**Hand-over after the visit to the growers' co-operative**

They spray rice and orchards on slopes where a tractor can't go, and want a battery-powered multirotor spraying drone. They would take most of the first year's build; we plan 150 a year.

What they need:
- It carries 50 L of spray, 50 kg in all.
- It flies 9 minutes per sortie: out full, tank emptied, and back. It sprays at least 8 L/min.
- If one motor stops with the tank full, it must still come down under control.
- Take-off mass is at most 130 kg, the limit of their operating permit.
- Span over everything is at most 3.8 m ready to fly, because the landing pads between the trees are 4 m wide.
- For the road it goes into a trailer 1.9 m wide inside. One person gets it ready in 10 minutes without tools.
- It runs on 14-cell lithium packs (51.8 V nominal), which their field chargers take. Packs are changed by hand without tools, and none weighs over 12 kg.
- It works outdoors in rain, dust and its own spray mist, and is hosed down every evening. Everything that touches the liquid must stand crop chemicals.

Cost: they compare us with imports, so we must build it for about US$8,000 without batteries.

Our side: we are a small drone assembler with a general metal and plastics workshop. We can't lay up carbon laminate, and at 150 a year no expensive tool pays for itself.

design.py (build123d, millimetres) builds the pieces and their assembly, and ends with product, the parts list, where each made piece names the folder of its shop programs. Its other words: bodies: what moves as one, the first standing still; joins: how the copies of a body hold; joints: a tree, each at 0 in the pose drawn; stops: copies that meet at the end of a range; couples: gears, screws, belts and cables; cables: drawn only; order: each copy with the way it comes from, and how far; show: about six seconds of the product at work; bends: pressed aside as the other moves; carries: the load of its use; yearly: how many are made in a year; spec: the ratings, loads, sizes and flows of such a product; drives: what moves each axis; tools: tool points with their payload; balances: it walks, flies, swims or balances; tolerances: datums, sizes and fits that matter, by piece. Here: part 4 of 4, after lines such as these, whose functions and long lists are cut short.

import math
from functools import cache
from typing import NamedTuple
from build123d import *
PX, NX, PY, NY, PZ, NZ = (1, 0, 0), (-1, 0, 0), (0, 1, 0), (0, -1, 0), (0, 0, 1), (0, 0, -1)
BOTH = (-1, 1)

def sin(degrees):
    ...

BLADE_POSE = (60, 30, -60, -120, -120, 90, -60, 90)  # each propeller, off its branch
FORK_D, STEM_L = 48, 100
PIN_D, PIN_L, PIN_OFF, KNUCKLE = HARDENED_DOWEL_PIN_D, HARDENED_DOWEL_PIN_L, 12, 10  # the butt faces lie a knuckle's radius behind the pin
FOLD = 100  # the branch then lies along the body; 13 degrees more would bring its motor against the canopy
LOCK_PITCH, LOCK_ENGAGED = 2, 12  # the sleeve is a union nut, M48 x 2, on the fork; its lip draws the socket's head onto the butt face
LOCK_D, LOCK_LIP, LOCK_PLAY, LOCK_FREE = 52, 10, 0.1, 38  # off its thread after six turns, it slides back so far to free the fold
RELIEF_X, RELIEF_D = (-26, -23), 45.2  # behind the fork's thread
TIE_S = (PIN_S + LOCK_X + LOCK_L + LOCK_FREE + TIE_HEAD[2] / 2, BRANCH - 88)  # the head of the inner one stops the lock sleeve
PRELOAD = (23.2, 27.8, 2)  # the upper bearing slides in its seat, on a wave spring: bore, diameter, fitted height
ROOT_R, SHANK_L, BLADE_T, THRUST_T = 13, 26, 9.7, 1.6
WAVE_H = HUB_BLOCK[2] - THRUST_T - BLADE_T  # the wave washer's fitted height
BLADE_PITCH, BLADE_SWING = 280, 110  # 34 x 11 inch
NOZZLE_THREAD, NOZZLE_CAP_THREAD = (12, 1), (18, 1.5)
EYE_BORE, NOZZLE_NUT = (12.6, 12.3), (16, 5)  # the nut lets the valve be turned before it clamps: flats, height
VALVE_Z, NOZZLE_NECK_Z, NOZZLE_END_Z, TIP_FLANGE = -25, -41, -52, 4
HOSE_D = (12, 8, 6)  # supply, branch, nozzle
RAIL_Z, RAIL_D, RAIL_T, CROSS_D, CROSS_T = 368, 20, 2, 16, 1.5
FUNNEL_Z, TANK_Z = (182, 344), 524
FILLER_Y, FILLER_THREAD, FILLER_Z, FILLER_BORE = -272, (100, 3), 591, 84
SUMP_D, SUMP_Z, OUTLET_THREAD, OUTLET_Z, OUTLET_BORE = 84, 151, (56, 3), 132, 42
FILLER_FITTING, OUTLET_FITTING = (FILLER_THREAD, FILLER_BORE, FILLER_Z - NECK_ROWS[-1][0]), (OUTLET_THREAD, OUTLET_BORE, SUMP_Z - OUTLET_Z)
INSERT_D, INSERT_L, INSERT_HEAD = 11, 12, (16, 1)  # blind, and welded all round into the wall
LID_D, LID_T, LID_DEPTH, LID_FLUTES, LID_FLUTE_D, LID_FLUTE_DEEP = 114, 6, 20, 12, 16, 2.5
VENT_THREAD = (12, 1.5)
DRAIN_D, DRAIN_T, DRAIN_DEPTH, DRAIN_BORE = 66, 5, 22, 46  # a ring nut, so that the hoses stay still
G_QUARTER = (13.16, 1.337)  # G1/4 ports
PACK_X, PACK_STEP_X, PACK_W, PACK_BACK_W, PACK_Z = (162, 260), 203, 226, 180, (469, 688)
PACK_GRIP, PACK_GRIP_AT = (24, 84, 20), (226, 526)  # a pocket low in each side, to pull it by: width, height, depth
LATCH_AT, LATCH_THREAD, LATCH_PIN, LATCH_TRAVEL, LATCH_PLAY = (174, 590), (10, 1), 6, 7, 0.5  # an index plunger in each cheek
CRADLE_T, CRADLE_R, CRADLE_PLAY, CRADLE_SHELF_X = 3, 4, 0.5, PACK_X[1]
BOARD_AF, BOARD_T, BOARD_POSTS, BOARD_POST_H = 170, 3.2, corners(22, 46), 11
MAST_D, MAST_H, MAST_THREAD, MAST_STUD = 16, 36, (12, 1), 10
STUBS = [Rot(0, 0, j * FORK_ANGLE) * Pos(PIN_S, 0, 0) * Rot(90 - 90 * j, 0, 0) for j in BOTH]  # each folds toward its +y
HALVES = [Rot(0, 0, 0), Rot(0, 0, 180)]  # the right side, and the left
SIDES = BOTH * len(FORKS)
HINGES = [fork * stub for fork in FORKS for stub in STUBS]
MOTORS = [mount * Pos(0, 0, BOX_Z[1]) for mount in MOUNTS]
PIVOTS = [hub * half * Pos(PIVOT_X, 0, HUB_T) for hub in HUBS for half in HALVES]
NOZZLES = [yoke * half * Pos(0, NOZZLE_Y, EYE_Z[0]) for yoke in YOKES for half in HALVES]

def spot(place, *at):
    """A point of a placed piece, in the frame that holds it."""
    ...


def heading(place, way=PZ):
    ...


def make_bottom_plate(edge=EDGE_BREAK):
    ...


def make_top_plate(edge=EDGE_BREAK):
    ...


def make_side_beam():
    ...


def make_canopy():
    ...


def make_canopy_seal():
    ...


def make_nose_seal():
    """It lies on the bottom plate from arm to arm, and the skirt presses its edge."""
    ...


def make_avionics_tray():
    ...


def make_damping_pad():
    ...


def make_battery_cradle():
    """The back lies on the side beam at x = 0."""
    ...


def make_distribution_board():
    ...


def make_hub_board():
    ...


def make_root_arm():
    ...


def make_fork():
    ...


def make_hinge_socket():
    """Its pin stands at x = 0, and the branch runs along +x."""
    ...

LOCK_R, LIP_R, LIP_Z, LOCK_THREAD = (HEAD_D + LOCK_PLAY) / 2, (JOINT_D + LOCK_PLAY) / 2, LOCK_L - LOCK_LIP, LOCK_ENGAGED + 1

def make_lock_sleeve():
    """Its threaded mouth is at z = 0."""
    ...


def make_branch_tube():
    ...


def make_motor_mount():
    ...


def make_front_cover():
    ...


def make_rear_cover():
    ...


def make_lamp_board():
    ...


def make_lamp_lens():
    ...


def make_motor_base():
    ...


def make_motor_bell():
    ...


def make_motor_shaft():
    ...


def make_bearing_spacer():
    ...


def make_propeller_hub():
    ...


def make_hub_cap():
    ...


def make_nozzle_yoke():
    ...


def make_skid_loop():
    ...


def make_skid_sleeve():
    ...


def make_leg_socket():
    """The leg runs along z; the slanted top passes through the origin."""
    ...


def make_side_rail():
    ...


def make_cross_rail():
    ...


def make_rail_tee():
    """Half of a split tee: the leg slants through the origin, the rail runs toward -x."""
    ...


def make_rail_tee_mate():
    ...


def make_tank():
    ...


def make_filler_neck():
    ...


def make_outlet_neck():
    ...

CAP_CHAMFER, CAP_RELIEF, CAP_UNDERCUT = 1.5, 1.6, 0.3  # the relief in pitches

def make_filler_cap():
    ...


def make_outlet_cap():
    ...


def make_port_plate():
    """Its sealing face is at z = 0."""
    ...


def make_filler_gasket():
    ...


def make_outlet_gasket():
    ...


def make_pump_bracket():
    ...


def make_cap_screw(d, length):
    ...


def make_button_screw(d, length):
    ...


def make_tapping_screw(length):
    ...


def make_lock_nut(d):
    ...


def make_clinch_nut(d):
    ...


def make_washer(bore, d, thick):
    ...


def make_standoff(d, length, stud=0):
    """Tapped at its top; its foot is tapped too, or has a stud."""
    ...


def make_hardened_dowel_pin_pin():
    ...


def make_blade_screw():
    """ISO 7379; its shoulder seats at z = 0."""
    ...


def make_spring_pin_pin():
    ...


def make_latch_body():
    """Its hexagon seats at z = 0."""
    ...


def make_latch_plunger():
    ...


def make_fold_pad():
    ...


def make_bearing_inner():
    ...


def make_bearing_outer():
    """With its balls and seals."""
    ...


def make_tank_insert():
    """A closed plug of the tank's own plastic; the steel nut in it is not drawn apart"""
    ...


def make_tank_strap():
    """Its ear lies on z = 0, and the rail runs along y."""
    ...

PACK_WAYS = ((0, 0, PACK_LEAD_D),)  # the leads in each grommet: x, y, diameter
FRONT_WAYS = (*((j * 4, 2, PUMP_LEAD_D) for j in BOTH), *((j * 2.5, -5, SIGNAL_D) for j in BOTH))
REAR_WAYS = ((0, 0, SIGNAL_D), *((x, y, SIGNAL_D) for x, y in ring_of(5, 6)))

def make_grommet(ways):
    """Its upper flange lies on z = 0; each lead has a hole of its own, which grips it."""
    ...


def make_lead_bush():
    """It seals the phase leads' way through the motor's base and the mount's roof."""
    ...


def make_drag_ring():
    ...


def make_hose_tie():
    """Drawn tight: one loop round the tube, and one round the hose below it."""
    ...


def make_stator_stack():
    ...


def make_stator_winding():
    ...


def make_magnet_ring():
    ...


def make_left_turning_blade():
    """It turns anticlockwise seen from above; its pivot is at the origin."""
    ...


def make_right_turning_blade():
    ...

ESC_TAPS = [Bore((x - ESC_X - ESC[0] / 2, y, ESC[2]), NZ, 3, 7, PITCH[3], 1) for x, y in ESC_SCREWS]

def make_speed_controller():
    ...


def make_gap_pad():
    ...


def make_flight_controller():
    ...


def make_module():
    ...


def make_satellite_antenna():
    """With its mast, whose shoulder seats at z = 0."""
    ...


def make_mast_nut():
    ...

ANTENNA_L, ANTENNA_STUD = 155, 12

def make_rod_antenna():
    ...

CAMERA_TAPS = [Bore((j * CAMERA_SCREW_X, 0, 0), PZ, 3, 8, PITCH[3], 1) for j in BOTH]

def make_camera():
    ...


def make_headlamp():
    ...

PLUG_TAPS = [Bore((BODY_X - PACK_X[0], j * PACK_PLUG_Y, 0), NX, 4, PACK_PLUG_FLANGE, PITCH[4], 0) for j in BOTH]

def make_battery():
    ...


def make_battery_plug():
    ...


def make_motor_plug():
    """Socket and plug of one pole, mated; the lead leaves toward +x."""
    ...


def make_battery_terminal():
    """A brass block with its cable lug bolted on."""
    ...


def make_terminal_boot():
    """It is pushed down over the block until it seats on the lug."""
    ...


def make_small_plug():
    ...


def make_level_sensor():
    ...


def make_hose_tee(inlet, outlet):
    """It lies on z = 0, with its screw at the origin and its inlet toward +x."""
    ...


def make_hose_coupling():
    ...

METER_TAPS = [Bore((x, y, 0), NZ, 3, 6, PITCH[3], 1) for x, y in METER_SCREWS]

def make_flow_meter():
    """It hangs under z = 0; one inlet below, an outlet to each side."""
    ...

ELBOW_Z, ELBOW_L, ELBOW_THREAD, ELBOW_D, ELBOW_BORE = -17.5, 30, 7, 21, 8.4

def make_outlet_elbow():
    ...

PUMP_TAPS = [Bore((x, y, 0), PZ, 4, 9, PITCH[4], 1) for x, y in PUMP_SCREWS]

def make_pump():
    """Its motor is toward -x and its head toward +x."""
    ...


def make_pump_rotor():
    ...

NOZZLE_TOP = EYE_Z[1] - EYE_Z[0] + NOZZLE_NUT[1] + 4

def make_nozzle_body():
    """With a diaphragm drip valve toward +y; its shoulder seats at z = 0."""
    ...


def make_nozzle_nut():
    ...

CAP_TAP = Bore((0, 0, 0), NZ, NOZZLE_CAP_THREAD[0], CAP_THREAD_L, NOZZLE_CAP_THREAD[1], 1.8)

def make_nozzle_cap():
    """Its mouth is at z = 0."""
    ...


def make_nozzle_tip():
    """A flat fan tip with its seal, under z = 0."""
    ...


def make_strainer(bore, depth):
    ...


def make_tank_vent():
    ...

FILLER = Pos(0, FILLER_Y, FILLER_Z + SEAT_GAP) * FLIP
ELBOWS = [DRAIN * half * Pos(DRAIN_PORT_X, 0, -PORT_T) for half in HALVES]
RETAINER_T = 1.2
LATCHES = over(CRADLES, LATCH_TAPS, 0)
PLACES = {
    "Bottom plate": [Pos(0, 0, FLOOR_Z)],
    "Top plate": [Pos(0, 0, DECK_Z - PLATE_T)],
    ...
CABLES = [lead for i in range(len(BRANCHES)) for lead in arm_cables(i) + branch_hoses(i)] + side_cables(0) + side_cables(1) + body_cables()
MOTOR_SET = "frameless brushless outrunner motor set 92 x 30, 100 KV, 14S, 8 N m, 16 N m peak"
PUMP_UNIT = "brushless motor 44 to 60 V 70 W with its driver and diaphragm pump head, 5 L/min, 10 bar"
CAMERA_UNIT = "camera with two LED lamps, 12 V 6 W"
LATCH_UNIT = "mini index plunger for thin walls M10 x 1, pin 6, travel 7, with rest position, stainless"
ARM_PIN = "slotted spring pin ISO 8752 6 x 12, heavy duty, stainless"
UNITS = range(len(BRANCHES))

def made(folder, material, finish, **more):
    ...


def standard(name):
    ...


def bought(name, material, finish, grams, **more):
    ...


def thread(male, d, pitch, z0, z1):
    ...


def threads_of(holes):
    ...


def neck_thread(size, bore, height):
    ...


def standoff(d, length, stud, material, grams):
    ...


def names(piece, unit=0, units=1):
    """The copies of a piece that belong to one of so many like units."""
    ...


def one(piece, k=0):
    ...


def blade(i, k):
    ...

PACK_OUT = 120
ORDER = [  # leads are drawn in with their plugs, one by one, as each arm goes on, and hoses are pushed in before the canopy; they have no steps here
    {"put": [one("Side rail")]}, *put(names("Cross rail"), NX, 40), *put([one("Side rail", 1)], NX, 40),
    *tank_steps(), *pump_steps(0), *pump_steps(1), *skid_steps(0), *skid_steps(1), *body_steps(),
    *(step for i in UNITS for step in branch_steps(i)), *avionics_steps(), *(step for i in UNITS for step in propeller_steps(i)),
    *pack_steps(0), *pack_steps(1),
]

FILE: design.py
ON_BRANCH = ["Hinge socket", "Hinge pin", "Fold pad", "Drag ring", "Branch tube", "Tube screw, thread lock", "Hose tie", "Hose coupling", "Motor mount", "Clamp screw, thread lock", "Clocking screw, thread lock",
             "Speed controller", "Gap pad", "Controller screw, thread lock", "Rear cover", "Front cover", "Cover screw", "Lamp board", "Lamp lens", "Lens screw", "Motor base", "Motor screw, thread lock", "Lead bush",
             "Stator stack", "Stator winding", "Preload spring", "Bearing outer ring", "Nozzle yoke", "Yoke screw, thread lock", "Yoke tee", "Yoke tee screw", "Nozzle body", "Nozzle nut", "Nozzle tip", "Nozzle cap"]
ON_ROTOR = ["Motor bell", "Magnet ring", "Motor shaft", "Bearing inner ring", "Bearing spacer", "Shaft washer", "Shaft screw, thread lock", "Propeller hub", "Hub cap", "Hub screw, thread lock", "Thrust washer",
            "Wave washer", "Blade screw, thread lock"]
BODIES = {"frame": [], "filler": names("Filler cap") + names("Filler gasket") + names("Tank vent")}
FILLER_TURNS, UNLOCKED = 6, 360 * LOCK_FREE // LOCK_PITCH
JOINTS = [{"name": "filler", "type": "screw", "on": "frame", "moves": "filler", "at": spot(FILLER), "axis": PZ, "pitch": FILLER_THREAD[1], "range": [0, 360 * FILLER_TURNS], "comes_out": True}]
STOPS, COUPLES, DRIVES = [], [], []
JOINS = [[cross, side, "weld"] for cross in names("Cross rail") for side in names("Side rail")]  # TIG
JOINS += [[nut, one("Side beam", n), "press"] for n in range(2) for nut in names("Flange nut", n, 2) + names("Web nut", n, 2)]
JOINS += [[fitting, one("Tank"), "weld"] for fitting in names("Filler neck") + names("Outlet neck") + names("Tank insert")]  # spin-welded
JOINS += [[sleeve, one("Skid loop", k // 2), "press"] for k, sleeve in enumerate(names("Skid sleeve"))]
JOINS += [[fork, root, "glue"] for fork, root in zip(names("Fork"), names("Root arm"))]
JOINS += [[plug, one("Distribution board"), "solder"] for plug in names("Motor plug") + names("Battery terminal") + names("Small plug")]
JOINS += [[boot, terminal, "press"] for boot, terminal in zip(names("Terminal boot"), names("Battery terminal"))]
JOINS += [[pin, one("Root arm", k // 2), "press"] for piece in ("Lower arm pin", "Upper arm pin") for k, pin in enumerate(names(piece))]
JOINS += [[grommet, one("Bottom plate"), "snap"] for grommet in names("Pack lead grommet") + names("Front grommet") + names("Rear grommet")]
JOINS += [[seal, one("Bottom plate"), "glue"] for seal in names("Nose seal")]
JOINS += [[seal, one("Top plate"), "glue"] for seal in names("Canopy seal")]
JOINS += [[one("Damping pad"), one("Avionics tray"), "glue"], [one("Flight controller"), one("Damping pad"), "glue"], [one("Filler gasket"), one("Filler cap"), "press"]]
JOINS += [[one("Filler strainer"), one("Filler neck"), "rests"]]

for n, pump in enumerate(PLACES["Pump rotor"]):
    name = f"pump {n + 1}"
    BODIES[name] = [one("Pump rotor", n)]
    JOINTS.append({"name": name, "type": "hinge", "on": "frame", "moves": name, "at": spot(pump), "axis": heading(pump, PX)})
    DRIVES.append({"joint": name, "by": [one("Pump", n), one("Pump rotor", n)], "rated": 0.2, "peak": 0.4, "speed": 3000 * 6})

for n, half in enumerate(HALVES):
    pack, latches = f"pack {n + 1}", {f"latch {n + 1}{letter}": 2 * n + k for k, letter in enumerate("ab")}
    for name, k in latches.items():
        BODIES[name] = [one("Latch plunger", k)]
        JOINTS.append({"name": name, "type": "slide", "on": "frame", "moves": name, "at": spot(LATCHES[k]), "axis": heading(LATCHES[k]), "range": [0, LATCH_TRAVEL], "holds_by": [one("Latch body", k), one("Latch plunger", k)]})
    BODIES[pack] = [one("Battery", n)]
    JOINTS.append({"name": pack, "type": "slide", "on": "frame", "moves": pack, "at": spot(half, PACK_X[0], 0, PACK_GRIP_AT[1]), "axis": heading(half, PX), "range": [0, PACK_OUT], "comes_out": True,
                   "holds_by": [one("Latch plunger", 2 * n), one("Battery", n)], "after": dict.fromkeys(latches, LATCH_TRAVEL)})
    STOPS.append({"joint": pack, "at": 0, "between": [one("Battery", n), one("Battery cradle", n)]})

ACROSS = [(90 - pose + 90) % 180 - 90 for pose in BLADE_POSE]  # turns each propeller across its branch, before folding
for i in UNITS:
    branch, lock, rotor, fold = (f"{word} {i + 1}" for word in ("branch", "lock", "rotor", "fold"))
    fork, socket, sleeve, tube, base, bell = one("Fork", i // 2), *(one(piece, i) for piece in ("Hinge socket", "Lock sleeve", "Branch tube", "Motor base", "Motor bell"))
    facing_arm = (i + SIDES[i]) % len(UNITS)
    BODIES[branch] = [copy for piece in ON_BRANCH for copy in names(piece, i, len(UNITS))]
    BODIES[lock] = [sleeve]
    BODIES[rotor] = [copy for piece in ON_ROTOR for copy in names(piece, i, len(UNITS))]
    JOINTS += [
        {"name": fold, "type": "hinge", "on": "frame", "moves": branch, "at": spot(HINGES[i], 0, PIN_OFF, 0), "axis": heading(HINGES[i]), "range": [0, FOLD],
         "holds_by": [one("Fold pad", i), fork],
         "after": {f"{lock}.turn": UNLOCKED, **{f"rotor {k + 1}": -SIDES[k] * ACROSS[k] for k in (i, facing_arm)}}},
        {"name": lock, "type": "turn-slide", "on": branch, "moves": lock, "at": spot(HINGES[i]), "axis": heading(HINGES[i], PX), "range": {"slide": [0, LOCK_FREE], "turn": [0, UNLOCKED]},
         "holds_by": [one("Drag ring", i), sleeve]},
        {"name": rotor, "type": "hinge", "on": branch, "moves": rotor, "at": spot(MOTORS[i]), "axis": [0, 0, -SIDES[i]]},
    ]
    STOPS += [{"joint": fold, "at": at, "between": [socket, fork]} for at in (0, FOLD)]
    STOPS += [{"joint": f"{lock}.slide", "at": at, "between": [sleeve, other]} for at, other in ((0, socket), (LOCK_FREE, one("Hose tie", len(TIE_S) * i)))]
    COUPLES.append({"follows": f"{lock}.slide", "drive": f"{lock}.turn", "ratio": LOCK_PITCH / 360, "between": [sleeve, fork]})
    DRIVES.append({"joint": rotor, "by": [one("Stator stack", i), one("Magnet ring", i)], "rated": 8, "peak": 16, "speed": 4500 * 6})
    JOINS += [[one("Hinge pin", i), socket, "press"], [one("Fold pad", i), socket, "glue"], [tube, socket, "glue"], [one("Motor mount", i), tube, "clamp"], [one("Stator stack", i), base, "glue"],
              [one("Gap pad", i), one("Speed controller", i), "glue"], [one("Lead bush", i), base, "glue"], [one("Magnet ring", i), bell, "glue"], [one("Motor shaft", i), bell, "press"]]
    JOINS += [[one("Bearing outer ring", 2 * i), base, "press"]] + [[tie, tube, "tie"] for tie in names("Hose tie", i, len(UNITS))]
    for k in range(2):
        name = f"blade {i + 1}{'ab'[k]}"
        BODIES[name] = [blade(i, k)]
        JOINTS.append({"name": name, "type": "hinge", "on": rotor, "moves": name, "at": spot(PIVOTS[2 * i + k]), "axis": PZ, "range": [-BLADE_SWING, BLADE_SWING], "holds_by": [one("Wave washer", 2 * i + k), blade(i, k)]})
        STOPS += [{"joint": name, "at": j * BLADE_SWING, "between": [blade(i, k), one("Propeller hub", i)]} for j in BOTH]


def every(word, value, units=UNITS, way=""):
    return {f"{word} {i + 1}{way}": value for i in units}


PARKED = {f"rotor {i + 1}": -SIDES[i] * ACROSS[i] for i in UNITS}
OUTER_FOLD, BLADE_FOLD = 80, 85  # of two branches that fold to one side, the second lies outside the first
BLADES_BACK = {f"blade {i + 1}{letter}": j * round(sin(BLADE_POSE[i] + ACROSS[i])) * BLADE_FOLD for i in UNITS for letter, j in zip("ba", BOTH)}
SHOW = [
    {"move": {**every("lock", UNLOCKED, way=".turn"), **PARKED}, "seconds": 0.5}, {"move": BLADES_BACK, "seconds": 0.5},
    {"move": every("fold", FOLD, UNITS[1::2]), "seconds": 0.6}, {"move": every("fold", OUTER_FOLD, UNITS[::2]), "seconds": 0.6},
    {"move": every("fold", 0, UNITS[::2]), "seconds": 0.5}, {"move": every("fold", 0, UNITS[1::2]), "seconds": 0.5},
    {"move": {**every("lock", 0, way=".turn"), **dict.fromkeys(BLADES_BACK, 0), "filler": 360 * FILLER_TURNS}, "seconds": 0.6}, {"move": {"filler": 0}, "seconds": 0.4},
    {"light": True, "seconds": 0.3},
    {"move": {**every("rotor", 2880), **every("pump", 2160, range(2))}, "seconds": 3, "steady": True},
]


if __name__ == "__main__":
    assembly = Compound(children=[
        *[at * make_bottom_plate() for at in PLACES["Bottom plate"]],  # Bottom plate
        *[at * make_top_plate() for at in PLACES["Top plate"]],  # Top plate
        *[at * make_side_beam() for at in PLACES["Side beam"]],  # Side beam
        *[at * make_clinch_nut(4) for at in PLACES["Flange nut"]],  # Flange nut
        *[at * make_clinch_nut(5) for at in PLACES["Web nut"]],  # Web nut
        *[at * make_standoff(4, 50) for at in PLACES["Plate spacer"]],  # Plate spacer
        *[at * make_button_screw(5, 10) for at in PLACES["Lower arm screw, thread lock"]],  # Lower arm screw, thread lock
        *[at * make_button_screw(5, 10) for at in PLACES["Upper arm screw, thread lock"]],  # Upper arm screw, thread lock
        *[at * make_button_screw(4, 8) for at in PLACES["Lower plate screw"]],  # Lower plate screw
        *[at * make_button_screw(4, 8) for at in PLACES["Upper plate screw"]],  # Upper plate screw
        *[at * make_spring_pin_pin() for at in PLACES["Lower arm pin"]],  # Lower arm pin
        *[at * make_spring_pin_pin() for at in PLACES["Upper arm pin"]],  # Upper arm pin
        *[at * make_grommet(PACK_WAYS) for at in PLACES["Pack lead grommet"]],  # Pack lead grommet
        *[at * make_grommet(FRONT_WAYS) for at in PLACES["Front grommet"]],  # Front grommet
        *[at * make_grommet(REAR_WAYS) for at in PLACES["Rear grommet"]],  # Rear grommet
        *[at * make_nose_seal() for at in PLACES["Nose seal"]],  # Nose seal
        *[at * make_canopy() for at in PLACES["Canopy"]],  # Canopy
        *[at * make_canopy_seal() for at in PLACES["Canopy seal"]],  # Canopy seal
        *[at * make_standoff(4, 30) for at in PLACES["Canopy post"]],  # Canopy post
        *[at * make_button_screw(4, 8) for at in PLACES["Post screw"]],  # Post screw
        *[at * make_button_screw(4, 10) for at in PLACES["Canopy screw"]],  # Canopy screw
        *[at * make_camera() for at in PLACES["Camera"]],  # Camera
        *[at * make_headlamp() for at in PLACES["Headlamp"]],  # Headlamp
        *[at * make_button_screw(3, 8) for at in PLACES["Camera screw"]],  # Camera screw
        *[at * make_rod_antenna() for at in PLACES["Rod antenna"]],  # Rod antenna
        *[at * make_lock_nut(6) for at in PLACES["Antenna nut"]],  # Antenna nut
        *[at * make_standoff(4, BOARD_POST_H) for at in PLACES["Board post"]],  # Board post
        *[at * make_distribution_board() for at in PLACES["Distribution board"]],  # Distribution board
        *[at * make_button_screw(4, 8) for at in PLACES["Board screw"]],  # Board screw
        *[at * make_motor_plug() for at in PLACES["Motor plug"]],  # Motor plug
        *[at * make_battery_terminal() for at in PLACES["Battery terminal"]],  # Battery terminal
        *[at * make_terminal_boot() for at in PLACES["Terminal boot"]],  # Terminal boot
        *[at * make_small_plug() for at in PLACES["Small plug"]],  # Small plug
        *[at * make_standoff(3, 8, 6) for at in PLACES["Tray post"]],  # Tray post
        *[at * make_avionics_tray() for at in PLACES["Avionics tray"]],  # Avionics tray

        *[at * make_button_screw(3, 6) for at in PLACES["Tray screw"]],  # Tray screw
        *[at * make_standoff(3, 8, 6) for at in PLACES["Hub board post"]],  # Hub board post
        *[at * make_hub_board() for at in PLACES["Hub board"]],  # Hub board
        *[at * make_button_screw(3, 6) for at in PLACES["Hub board screw"]],  # Hub board screw
        *[at * make_damping_pad() for at in PLACES["Damping pad"]],  # Damping pad
        *[at * make_flight_controller() for at in PLACES["Flight controller"]],  # Flight controller
        *[at * make_satellite_antenna() for at in PLACES["Satellite antenna"]],  # Satellite antenna
        *[at * make_mast_nut() for at in PLACES["Mast nut"]],  # Mast nut
        *[at * make_module() for at in PLACES["Power module"]],  # Power module
        *[at * make_module() for at in PLACES["Radio receiver"]],  # Radio receiver
        *[at * make_button_screw(3, 6) for at in PLACES["Module screw"]],  # Module screw
        *[at * make_battery_cradle() for at in PLACES["Battery cradle"]],  # Battery cradle
        *[at * make_button_screw(5, 10) for at in PLACES["Cradle screw, thread lock"]],  # Cradle screw, thread lock
        *[at * make_battery() for at in PLACES["Battery"]],  # Battery
        *[at * make_latch_body() for at in PLACES["Latch body"]],  # Latch body
        *[at * make_latch_plunger() for at in PLACES["Latch plunger"]],  # Latch plunger
        *[at * make_battery_plug() for at in PLACES["Battery plug"]],  # Battery plug
        *[at * make_button_screw(4, 8) for at in PLACES["Plug screw"]],  # Plug screw
        *[at * make_root_arm() for at in PLACES["Root arm"]],  # Root arm
        *[at * make_fork() for at in PLACES["Fork"]],  # Fork
        *[at * make_button_screw(5, 8) for at in PLACES["Fork screw, thread lock"]],  # Fork screw, thread lock
        *[at * make_hardened_dowel_pin_pin() for at in PLACES["Hinge pin"]],  # Hinge pin
        *[at * make_hinge_socket() for at in PLACES["Hinge socket"]],  # Hinge socket
        *[at * make_fold_pad() for at in PLACES["Fold pad"]],  # Fold pad
        *[at * make_drag_ring() for at in PLACES["Drag ring"]],  # Drag ring
        *[at * make_lock_sleeve() for at in PLACES["Lock sleeve"]],  # Lock sleeve
        *[at * make_branch_tube() for at in PLACES["Branch tube"]],  # Branch tube
        *[at * make_button_screw(4, 6) for at in PLACES["Tube screw, thread lock"]],  # Tube screw, thread lock
        *[at * make_hose_tie() for at in PLACES["Hose tie"]],  # Hose tie
        *[at * make_hose_coupling() for at in PLACES["Hose coupling"]],  # Hose coupling
        *[at * make_motor_mount() for at in PLACES["Motor mount"]],  # Motor mount
        *[at * make_cap_screw(4, 25) for at in PLACES["Clamp screw, thread lock"]],  # Clamp screw, thread lock
        *[at * make_button_screw(4, 8) for at in PLACES["Clocking screw, thread lock"]],  # Clocking screw, thread lock
        *[at * make_speed_controller() for at in PLACES["Speed controller"]],  # Speed controller
        *[at * make_gap_pad() for at in PLACES["Gap pad"]],  # Gap pad
        *[at * make_button_screw(3, 12) for at in PLACES["Controller screw, thread lock"]],  # Controller screw, thread lock
        *[at * make_rear_cover() for at in PLACES["Rear cover"]],  # Rear cover
        *[at * make_front_cover() for at in PLACES["Front cover"]],  # Front cover
        *[at * make_button_screw(3, 8) for at in PLACES["Cover screw"]],  # Cover screw
        *[at * make_lamp_board() for at in PLACES["Lamp board"]],  # Lamp board
        *[at * make_lamp_lens() for at in PLACES["Lamp lens"]],  # Lamp lens
        *[at * make_tapping_screw(13) for at in PLACES["Lens screw"]],  # Lens screw
        *[at * make_motor_base() for at in PLACES["Motor base"]],  # Motor base
        *[at * make_cap_screw(4, 10) for at in PLACES["Motor screw, thread lock"]],  # Motor screw, thread lock
        *[at * make_lead_bush() for at in PLACES["Lead bush"]],  # Lead bush
        *[at * make_stator_stack() for at in PLACES["Stator stack"]],  # Stator stack
        *[at * make_stator_winding() for at in PLACES["Stator winding"]],  # Stator winding
        *[at * make_bearing_outer() for at in PLACES["Bearing outer ring"]],  # Bearing outer ring
        *[at * make_bearing_inner() for at in PLACES["Bearing inner ring"]],  # Bearing inner ring
        *[at * make_washer(*PRELOAD) for at in PLACES["Preload spring"]],  # Preload spring
        *[at * make_bearing_spacer() for at in PLACES["Bearing spacer"]],  # Bearing spacer
        *[at * make_magnet_ring() for at in PLACES["Magnet ring"]],  # Magnet ring
        *[at * make_motor_bell() for at in PLACES["Motor bell"]],  # Motor bell
        *[at * make_motor_shaft() for at in PLACES["Motor shaft"]],  # Motor shaft
        *[at * make_washer(5.3, 15, RETAINER_T) for at in PLACES["Shaft washer"]],  # Shaft washer
        *[at * make_button_screw(5, 10) for at in PLACES["Shaft screw, thread lock"]],  # Shaft screw, thread lock
        *[at * make_propeller_hub() for at in PLACES["Propeller hub"]],  # Propeller hub
        *[at * make_hub_cap() for at in PLACES["Hub cap"]],  # Hub cap
        *[at * make_cap_screw(4, 35) for at in PLACES["Hub screw, thread lock"]],  # Hub screw, thread lock
        *[at * make_washer(8.4, 16, THRUST_T) for at in PLACES["Thrust washer"]],  # Thrust washer
        *[at * make_left_turning_blade() for at in PLACES["Anticlockwise propeller blade"]],  # Anticlockwise propeller blade
        *[at * make_right_turning_blade() for at in PLACES["Clockwise propeller blade"]],  # Clockwise propeller blade
        *[at * make_washer(8.4, 16, WAVE_H) for at in PLACES["Wave washer"]],  # Wave washer
        *[at * make_blade_screw() for at in PLACES["Blade screw, thread lock"]],  # Blade screw, thread lock
        *[at * make_nozzle_yoke() for at in PLACES["Nozzle yoke"]],  # Nozzle yoke
        *[at * make_cap_screw(4, 12) for at in PLACES["Yoke screw, thread lock"]],  # Yoke screw, thread lock
        *[at * make_hose_tee(*HOSE_D[1:]) for at in PLACES["Yoke tee"]],  # Yoke tee
        *[at * make_tapping_screw(25) for at in PLACES["Yoke tee screw"]],  # Yoke tee screw
        *[at * make_nozzle_body() for at in PLACES["Nozzle body"]],  # Nozzle body
        *[at * make_nozzle_nut() for at in PLACES["Nozzle nut"]],  # Nozzle nut
        *[at * make_nozzle_tip() for at in PLACES["Nozzle tip"]],  # Nozzle tip
        *[at * make_nozzle_cap() for at in PLACES["Nozzle cap"]],  # Nozzle cap
        *[at * make_hose_tee(*HOSE_D[:2]) for at in PLACES["Fork tee"]],  # Fork tee
        *[at * make_cap_screw(4, 25) for at in PLACES["Fork tee screw"]],  # Fork tee screw
        *[at * make_flow_meter() for at in PLACES["Flow meter"]],  # Flow meter
        *[at * make_button_screw(3, 8) for at in PLACES["Meter screw"]],  # Meter screw
        *[at * make_skid_loop() for at in PLACES["Skid loop"]],  # Skid loop
        *[at * make_skid_sleeve() for at in PLACES["Skid sleeve"]],  # Skid sleeve
        *[at * make_leg_socket() for at in PLACES["Leg socket"]],  # Leg socket
        *[at * make_cap_screw(5, 35) for at in PLACES["Leg screw, thread lock"]],  # Leg screw, thread lock
        *[at * make_cap_screw(6, 12) for at in PLACES["Socket screw, thread lock"]],  # Socket screw, thread lock
        *[at * make_side_rail() for at in PLACES["Side rail"]],  # Side rail
        *[at * make_cross_rail() for at in PLACES["Cross rail"]],  # Cross rail
        *[at * make_rail_tee() for at in PLACES["Rail tee"]],  # Rail tee
        *[at * make_rail_tee_mate() for at in PLACES["Rail tee mate"]],  # Rail tee mate
        *[at * make_button_screw(4, 35) for at in PLACES["Rail screw"]],  # Rail screw
        *[at * make_lock_nut(4) for at in PLACES["Rail nut"]],  # Rail nut
        *[at * make_tank() for at in PLACES["Tank"]],  # Tank
        *[at * make_filler_neck() for at in PLACES["Filler neck"]],  # Filler neck
        *[at * make_outlet_neck() for at in PLACES["Outlet neck"]],  # Outlet neck
        *[at * make_tank_insert() for at in PLACES["Tank insert"]],  # Tank insert
        *[at * make_tank_strap() for at in PLACES["Tank strap"]],  # Tank strap
        *[at * make_button_screw(5, 10) for at in PLACES["Strap screw"]],  # Strap screw
        *[at * make_strainer(FILLER_BORE, 25) for at in PLACES["Filler strainer"]],  # Filler strainer
        *[at * make_filler_gasket() for at in PLACES["Filler gasket"]],  # Filler gasket
        *[at * make_filler_cap() for at in PLACES["Filler cap"]],  # Filler cap
        *[at * make_tank_vent() for at in PLACES["Tank vent"]],  # Tank vent
        *[at * make_strainer(OUTLET_BORE, 30) for at in PLACES["Outlet strainer"]],  # Outlet strainer
        *[at * make_outlet_gasket() for at in PLACES["Outlet gasket"]],  # Outlet gasket
        *[at * make_port_plate() for at in PLACES["Port plate"]],  # Port plate
        *[at * make_outlet_cap() for at in PLACES["Outlet cap"]],  # Outlet cap
        *[at * make_outlet_elbow() for at in PLACES["Outlet elbow"]],  # Outlet elbow
        *[at * make_level_sensor() for at in PLACES["Level sensor"]],  # Level sensor
        *[at * make_button_screw(5, 10) for at in PLACES["Sensor screw"]],  # Sensor screw
        *[at * make_pump_bracket() for at in PLACES["Pump bracket"]],  # Pump bracket
        *[at * make_button_screw(5, 10) for at in PLACES["Bracket screw"]],  # Bracket screw
        *[at * make_pump() for at in PLACES["Pump"]],  # Pump
        *[at * make_pump_rotor() for at in PLACES["Pump rotor"]],  # Pump rotor
        *[at * make_button_screw(4, 8) for at in PLACES["Pump screw"]],  # Pump screw
    ])

product = {
    "name": "Eight-rotor crop spraying drone, 50 L",
    "yearly": 150,
    "pieces": {
        "Bottom plate": made("bottom_plate", "aluminium 6061-T6", "#1b1c1e anodised"),
        "Top plate": made("top_plate", "aluminium 6061-T6", "#1b1c1e anodised"),
        "Side beam": made("side_beam", "aluminium 6063-T6", "#1b1c1e anodised"),
        "Flange nut": {"bought": "CLINCH M4"},
        "Web nut": {"bought": "CLINCH M5"},
        "Plate spacer": standoff(4, 50, 0, "aluminium", 5),
        "Lower arm screw, thread lock": standard("ISO7380 M5x10"),
        "Upper arm screw, thread lock": standard("ISO7380 M5x10"),
        "Lower plate screw": standard("ISO7380 M4x8"),  # machine screws that name no thread lock have a nylon locking patch or a lock nut
        "Upper plate screw": standard("ISO7380 M4x8"),
        "Lower arm pin": bought(ARM_PIN, "stainless spring steel 301", "stainless steel", 1.6),
        "Upper arm pin": bought(ARM_PIN, "stainless spring steel 301", "stainless steel", 1.6),
        "Pack lead grommet": bought("sealing grommet for a 20 mm hole, 3 mm panel, one 10 mm lead", "rubber EPDM", "black rubber", 2.8, flexible=True),
        "Front grommet": bought("sealing grommet for a 20 mm hole, 3 mm panel, two 6 mm and two 3 mm leads", "rubber EPDM", "black rubber", 2.8, flexible=True),
        "Rear grommet": bought("sealing grommet for a 20 mm hole, 3 mm panel, seven 3 mm leads", "rubber EPDM", "black rubber", 2.9, flexible=True),
        "Nose seal": made("nose_seal", "foam", "black foam"),
        "Canopy": made("canopy", "ASA", "#ff5a0f plastic"),
        "Canopy seal": made("canopy_seal", "foam", "black foam"),
        "Canopy post": standoff(4, 30, 0, "aluminium", 3),
        "Post screw": standard("ISO7380 M4x8"),
        "Canopy screw": standard("ISO7380 M4x10"),
        "Camera": bought(CAMERA_UNIT, "PC", "black plastic", 70, threads=threads_of(CAMERA_TAPS)),
        "Headlamp": bought(CAMERA_UNIT, "PC", "#fff8e0 plastic", 4),
        "Camera screw": standard("ISO7380 M3x8"),
        "Rod antenna": bought("2.4 GHz rod antenna, M6 stud", "TPU", "black plastic", 22, threads=[thread(True, 6, 1, 0, ANTENNA_STUD)]),
        "Antenna nut": standard("ISO7040 M6"),
        "Board post": standoff(4, BOARD_POST_H, 0, "aluminium", 1),
        "Distribution board": made("distribution_board", "FR4", "green plastic"),  # all boards are varnished against spray
        "Board screw": standard("ISO7380 M4x8"),
        "Motor plug": bought("single-pole 6 mm bullet board socket with its insulated plug, 80 A, 150 A peak", "PA6", "yellow plastic", 9),  # plus and minus are of opposite gender, and red and black
        "Battery terminal": bought("board power terminal M8, 36 pins, with cable lug, 350 A, 500 A peak", "brass", "brass", 70),
        "Terminal boot": bought("insulating boot for an M8 terminal", "silicone", "black rubber", 5),
        "Small plug": bought("XT30 board socket with its keyed plug, 15 A", "PA6", "yellow plastic", 2),
        "Tray post": standoff(3, 8, 6, "brass", 1.5),
        "Avionics tray": made("avionics_tray", "aluminium 5052-H32", "#1b1c1e anodised"),
        "Tray screw": standard("ISO7380 M3x6"),
        "Hub board post": standoff(3, 8, 6, "brass", 1.5),
        "Hub board": made("hub_board", "FR4", "green plastic"),
        "Hub board screw": standard("ISO7380 M3x6"),
        "Damping pad": made("damping_pad", "foam", "grey foam"),
        "Flight controller": bought("spraying flight controller with gyroscopes, accelerometers, barometer, 10 PWM outputs, flow and level inputs and battery CAN, 12 V 5 W", "aluminium", "aluminium", 90),
        "Satellite antenna": bought("GNSS receiver with compass on a mast, sealed M12 x 1 stud, 12 V 1 W", "ASA", "black plastic", 60, threads=[thread(True, *MAST_THREAD, 0, -MAST_STUD)]),
        "Mast nut": bought("nylon lock nut M12 x 1", "PA6", "black plastic", 0.8, threads=[thread(False, *MAST_THREAD, 0, 5)]),
        "Power module": bought("power module 60 V to two separate outputs of 12 V 3 A, each fused, with voltage monitor", "aluminium", "aluminium", 80),
        "Radio receiver": bought("radio receiver module 2.4 GHz with video link, 12 V 4 W", "ABS", "black plastic", 50),
        "Module screw": standard("ISO7380 M3x6"),
        "Battery cradle": made("battery_cradle", "aluminium 5052-H32", "#6f7378 paint"),
        "Cradle screw, thread lock": standard("ISO7380 M5x10"),
        "Battery": bought("smart lithium-ion battery pack in a hard case, 14S 51.8 V 28 Ah, with button, electronic switch, reverse-charge block, protection, balancer, thermistor and CAN", "ABS", "#8b9097 plastic", 10000),
        "Latch body": bought(LATCH_UNIT, "stainless steel", "stainless steel", 7, threads=[thread(True, *LATCH_THREAD, 0, -CRADLE_T)]),
        "Latch plunger": bought(LATCH_UNIT, "PA6", "black plastic", 12),
        "Battery plug": bought("touch-safe battery plug for a panel, keyed, 2 floating poles 350 A, 500 A peak, CAN pins with terminator, brass M4 inserts", "PA6", "black plastic", 95, threads=threads_of(PLUG_TAPS)),
        "Plug screw": standard("ISO7380 M4x8"),
        "Root arm": made("root_arm", "aluminium A356", "#1b1c1e paint"),  # heat-treated to T6, like the fork
        "Fork": made("fork", "aluminium A356", "black paint", threads=[{"male": True, "d": FORK_D, "pitch": LOCK_PITCH, "from": spot(stub, RELIEF_X[1], 0, 0), "to": spot(stub, -KNUCKLE, 0, 0)} for stub in STUBS]),
        "Fork screw, thread lock": standard("ISO7380 M5x8"),
        "Hinge pin": bought("hardened dowel pin 8 m6 x 30, stainless steel 420, ISO 8734", "stainless steel 420", "ground steel", 11.8),
        "Hinge socket": made("hinge_socket", "aluminium 6061-T6", "#1b1c1e anodised"),
        "Fold pad": bought("polyurethane rubber spring 12 x 8, 95 Shore A", "rubber", "black rubber", 1.1),
        "Drag ring": {"bought": "ORING 38.5x2", "material": "rubber EPDM"},  # ring and thread have silicone grease
        "Lock sleeve": made("lock_sleeve", "aluminium 6061-T6", "#1b1c1e anodised", threads=[thread(False, FORK_D, LOCK_PITCH, 0, LOCK_THREAD)]),
        "Branch tube": made("branch_tube", "aluminium 6061-T6", "#1b1c1e anodised"),
        "Tube screw, thread lock": standard("ISO7380 M4x6"),
        "Hose tie": bought("two-loop cable tie 4.8 x 250, black weatherproof nylon, 220 N", "PA6", "black plastic", 1.8),
        "Hose coupling": bought("straight push-in coupling 8 mm, 10 bar", "acetal (POM)", "black plastic", 5),
        "Motor mount": made("motor_mount", "aluminium 6061-T6", "#1b1c1e anodised"),
        "Clamp screw, thread lock": standard("ISO4762 M4x25"),
        "Clocking screw, thread lock": standard("ISO7380 M4x8"),
        "Speed controller": bought("brushless speed controller 14S 120 A, 180 A peak, supply current limited to 120 A, PWM input, sensorless, potted, with a 12 V lamp output", "aluminium", "aluminium", 130, threads=threads_of(ESC_TAPS)),
        "Gap pad": bought("self-adhesive thermal gap pad 70 x 30 x 2, 3 W/m K", "silicone", "grey rubber", 11),
        "Controller screw, thread lock": standard("ISO7380 M3x12"),
        "Rear cover": made("rear_cover", "acetal (POM)", "black plastic"),
        "Front cover": made("front_cover", "acetal (POM)", "black plastic"),
        "Cover screw": standard("ISO7380 M3x8"),
        "Lamp board": made("lamp_board", "FR4", "white plastic"),
        "Lamp lens": made("lamp_lens", "PC", "#6dffc0 plastic"),  # translucent green
        "Lens screw": standard("TAPPING 2.9x13"),
        "Motor base": made("motor_base", "aluminium 6061-T6", "#1b1c1e anodised"),
        "Motor screw, thread lock": standard("ISO4762 M4x10"),
        "Lead bush": bought("flanged silicone grommet for three 4.3 mm motor leads, 19 x 8 slot", "silicone", "black rubber", 1.2),
        "Stator stack": bought(MOTOR_SET, "electrical steel", "steel", 510),
        "Stator winding": bought(MOTOR_SET, "copper", "copper", 270),
        "Bearing outer ring": {"bought": "BEARING 6001"},  # 6001-2RS, sealed on both sides
        "Bearing inner ring": {"bought": "BEARING 6001"},
        "Preload spring": bought("wave spring washer for a 28 mm bearing bore, free height 3.2, 67 N at 2", "stainless spring steel 301", "stainless steel", 0.6),
        "Bearing spacer": made("bearing_spacer", "aluminium 6061-T6", "aluminium"),
        "Magnet ring": bought(MOTOR_SET, "steel", "black paint", 236),
        "Motor bell": made("motor_bell", "aluminium 6061-T6", "#1b1c1e anodised"),
        "Motor shaft": made("motor_shaft", "stainless steel 303", "stainless steel"),
        "Shaft washer": bought("large washer M5, 5.3 x 15 x 1.2, ISO 7093", "stainless steel", "stainless steel", 1.5),
        "Shaft screw, thread lock": standard("ISO7380 M5x10"),
        "Propeller hub": made("propeller_hub", "aluminium 6061-T6", "#1b1c1e anodised"),
        "Hub cap": made("hub_cap", "aluminium 6061-T6", "#1b1c1e anodised"),
        "Hub screw, thread lock": standard("ISO4762 M4x35"),
        "Thrust washer": {"bought": "NYLON M8"},
        "Anticlockwise propeller blade": bought("folding propeller blade 34 x 11 inch, CCW, carbon-filled nylon", "PA6-GF30", "#222326 plastic", 90),
        "Clockwise propeller blade": bought("folding propeller blade 34 x 11 inch, CW, carbon-filled nylon", "PA6-GF30", "#222326 plastic", 90),
        "Wave washer": bought("wave spring washer 8.4 x 16, free height 1.5, 60 N at 0.7", "stainless spring steel 301", "stainless steel", 0.3),
        "Blade screw, thread lock": bought("shoulder screw 8 x 20, M6, ISO 7379, stainless", "stainless steel", "stainless steel", 15.1, threads=[thread(True, 6, 1, -2.6, -11)]),
        "Nozzle yoke": made("nozzle_yoke", "PA6-GF30", "black plastic"),
        "Yoke screw, thread lock": standard("ISO4762 M4x12"),
        "Yoke tee": bought("push-in tee 8 to 6 and 6 mm, 10 bar", "acetal (POM)", "black plastic", 8),
        "Yoke tee screw": standard("TAPPING 2.9x25"),
        "Nozzle body": bought("nozzle body with FKM diaphragm drip valve, 6 mm push-in inlet, 10 bar", "acetal (POM)", "black plastic", 26, threads=[thread(True, *NOZZLE_THREAD, 0, NOZZLE_TOP - 3), thread(True, *NOZZLE_CAP_THREAD, NOZZLE_NECK_Z, NOZZLE_END_Z)]),
        "Nozzle nut": bought("bulkhead nut M12 x 1, acetal", "acetal (POM)", "black plastic", 0.8, threads=[thread(False, *NOZZLE_THREAD, 0, NOZZLE_NUT[1])]),
        "Nozzle tip": bought("flat fan tip 110-015 with seal and strainer, 0.6 L/min at 3 bar", "acetal (POM)", "#c8202a plastic", 2),
        "Nozzle cap": bought("winged nozzle cap M18 x 1.5 for flat fan tips, 10 bar", "PP", "#e0222a plastic", 5, threads=threads_of([CAP_TAP])),
        "Fork tee": bought("push-in tee 12 to 8 and 8 mm, 10 bar", "acetal (POM)", "#1c2040 plastic", 16),
        "Fork tee screw": standard("ISO4762 M4x25"),
        "Flow meter": bought("turbine flow meter 0.3 to 6 L/min, 12 V, two outlets", "acetal (POM)", "black plastic", 60, threads=threads_of(METER_TAPS)),
        "Meter screw": standard("ISO7380 M3x8"),
        "Skid loop": made("skid_loop", "aluminium 6061-T6", "black paint"),
        "Skid sleeve": made("skid_sleeve", "rubber EPDM", "black rubber"),
        "Leg socket": made("leg_socket", "aluminium 6061-T6", "#1b1c1e anodised"),
        "Leg screw, thread lock": standard("ISO4762 M5x35"),
        "Socket screw, thread lock": standard("ISO4762 M6x12"),
        "Side rail": made("side_rail", "aluminium 6061-T6", "black paint"),
        "Cross rail": made("cross_rail", "aluminium 6061-T6", "black paint"),
        "Rail tee": made("rail_tee", "PA6-GF30", "black plastic"),
        "Rail tee mate": made("rail_tee_mate", "PA6-GF30", "black plastic"),
        "Rail screw": standard("ISO7380 M4x35"),
        "Rail nut": standard("ISO10511 M4"),
        "Tank": made("tank", "HDPE", "#f1eaea plastic"),  # translucent
        "Filler neck": made("filler_neck", "HDPE", "#f1eaea plastic", threads=[neck_thread(*FILLER_FITTING)]),
        "Outlet neck": made("outlet_neck", "HDPE", "#f1eaea plastic", threads=[neck_thread(*OUTLET_FITTING)]),
        "Tank insert": bought("blind spin-weld boss, HDPE, with a moulded-in stainless M5 nut", "HDPE", "#f1eaea plastic", 3, threads=[thread(False, 5, 0.8, INSERT_HEAD[1], INSERT_HEAD[1] + 2 - INSERT_L)]),
        "Tank strap": bought("one-hole pipe strap 16 mm, stainless", "stainless steel", "blackened steel", 6),
        "Strap screw": standard("ISO7380 M5x10"),
        "Filler strainer": bought("filler strainer basket 84 mm, 20 mesh", "PP", "white plastic", 14),
        "Filler gasket": made("filler_gasket", "rubber FKM", "black rubber"),
        "Filler cap": made("filler_cap", "HDPE", "black plastic", threads=[thread(False, *FILLER_THREAD, CAP_RELIEF * FILLER_THREAD[1], LID_DEPTH)]),
        "Tank vent": bought("breather valve M12 x 1.5", "PP", "black plastic", 3, threads=[thread(True, *VENT_THREAD, 0, -6)]),
        "Outlet strainer": bought("suction strainer 42 mm, 50 mesh", "stainless steel", "stainless steel", 12),
        "Outlet gasket": made("outlet_gasket", "rubber FKM", "black rubber"),
        "Port plate": made("port_plate", "HDPE", "#f1eaea plastic"),
        "Outlet cap": made("outlet_cap", "HDPE", "#f1eaea plastic", threads=[thread(False, *OUTLET_THREAD, CAP_RELIEF * OUTLET_THREAD[1], DRAIN_DEPTH)]),
        "Outlet elbow": bought("swivelling acetal elbow, G1/4 stud with FKM seal to 12 mm push-in socket, for liquids to 10 bar", "acetal (POM)", "#1c2040 plastic", 22, threads=[thread(True, *G_QUARTER, 0, ELBOW_THREAD)]),
        "Level sensor": bought("capacitive level sensor 12 V, reads through the wall", "ABS", "black plastic", 18),
        "Sensor screw": standard("ISO7380 M5x10"),
        "Pump bracket": made("pump_bracket", "aluminium 5052-H32", "#1b1c1e anodised"),
        "Bracket screw": standard("ISO7380 M5x10"),
        "Pump": bought(PUMP_UNIT, "PA6-GF30", "#25262b plastic", 300, threads=threads_of(PUMP_TAPS)),
        "Pump rotor": bought(PUMP_UNIT, "steel", "black paint", 90),
        "Pump screw": standard("ISO7380 M4x8"),
    },
    "bodies": BODIES,
    "joins": JOINS,
    "joints": JOINTS,
    "stops": STOPS,
    "couples": COUPLES,
    "drives": DRIVES,
    "tools": [{"on": "Tank-1", "at": [0, 0, RAIL_Z], "payload_kg": 50}],
    "bends": [[one("Fold pad", i), one("Fork", i // 2)] for i in UNITS],
    "balances": True,
    "cables": CABLES,
    "order": ORDER,
    "show": SHOW,
    "tolerances": {"together": [["Root arm", "Bottom plate"], ["Root arm", "Top plate"]]},
    "carries": [{"on": ["Tank-1"], "newtons": 490}],
    "spec": {
        "grams": 58000,
        "volts": 51.8, "watts": 19000, "run_hours": 0.15, "use": "outdoor, wet", "rpm": 4500,
        "flows": [{"of": "water", "bar": 0.05, "in": [0, 0, FUNNEL_Z[0] + 20], "out": spot(ELBOWS[0], ELBOW_L - 2, 0, ELBOW_Z), "bore": 4},
                  {"of": "water", "bar": 3, "in": spot(NOZZLES[0], 0, 0, NOZZLE_TOP - 2), "out": spot(NOZZLES[0], 0, 0, NOZZLE_END_Z - 14.5), "bore": 1}],
    },
}
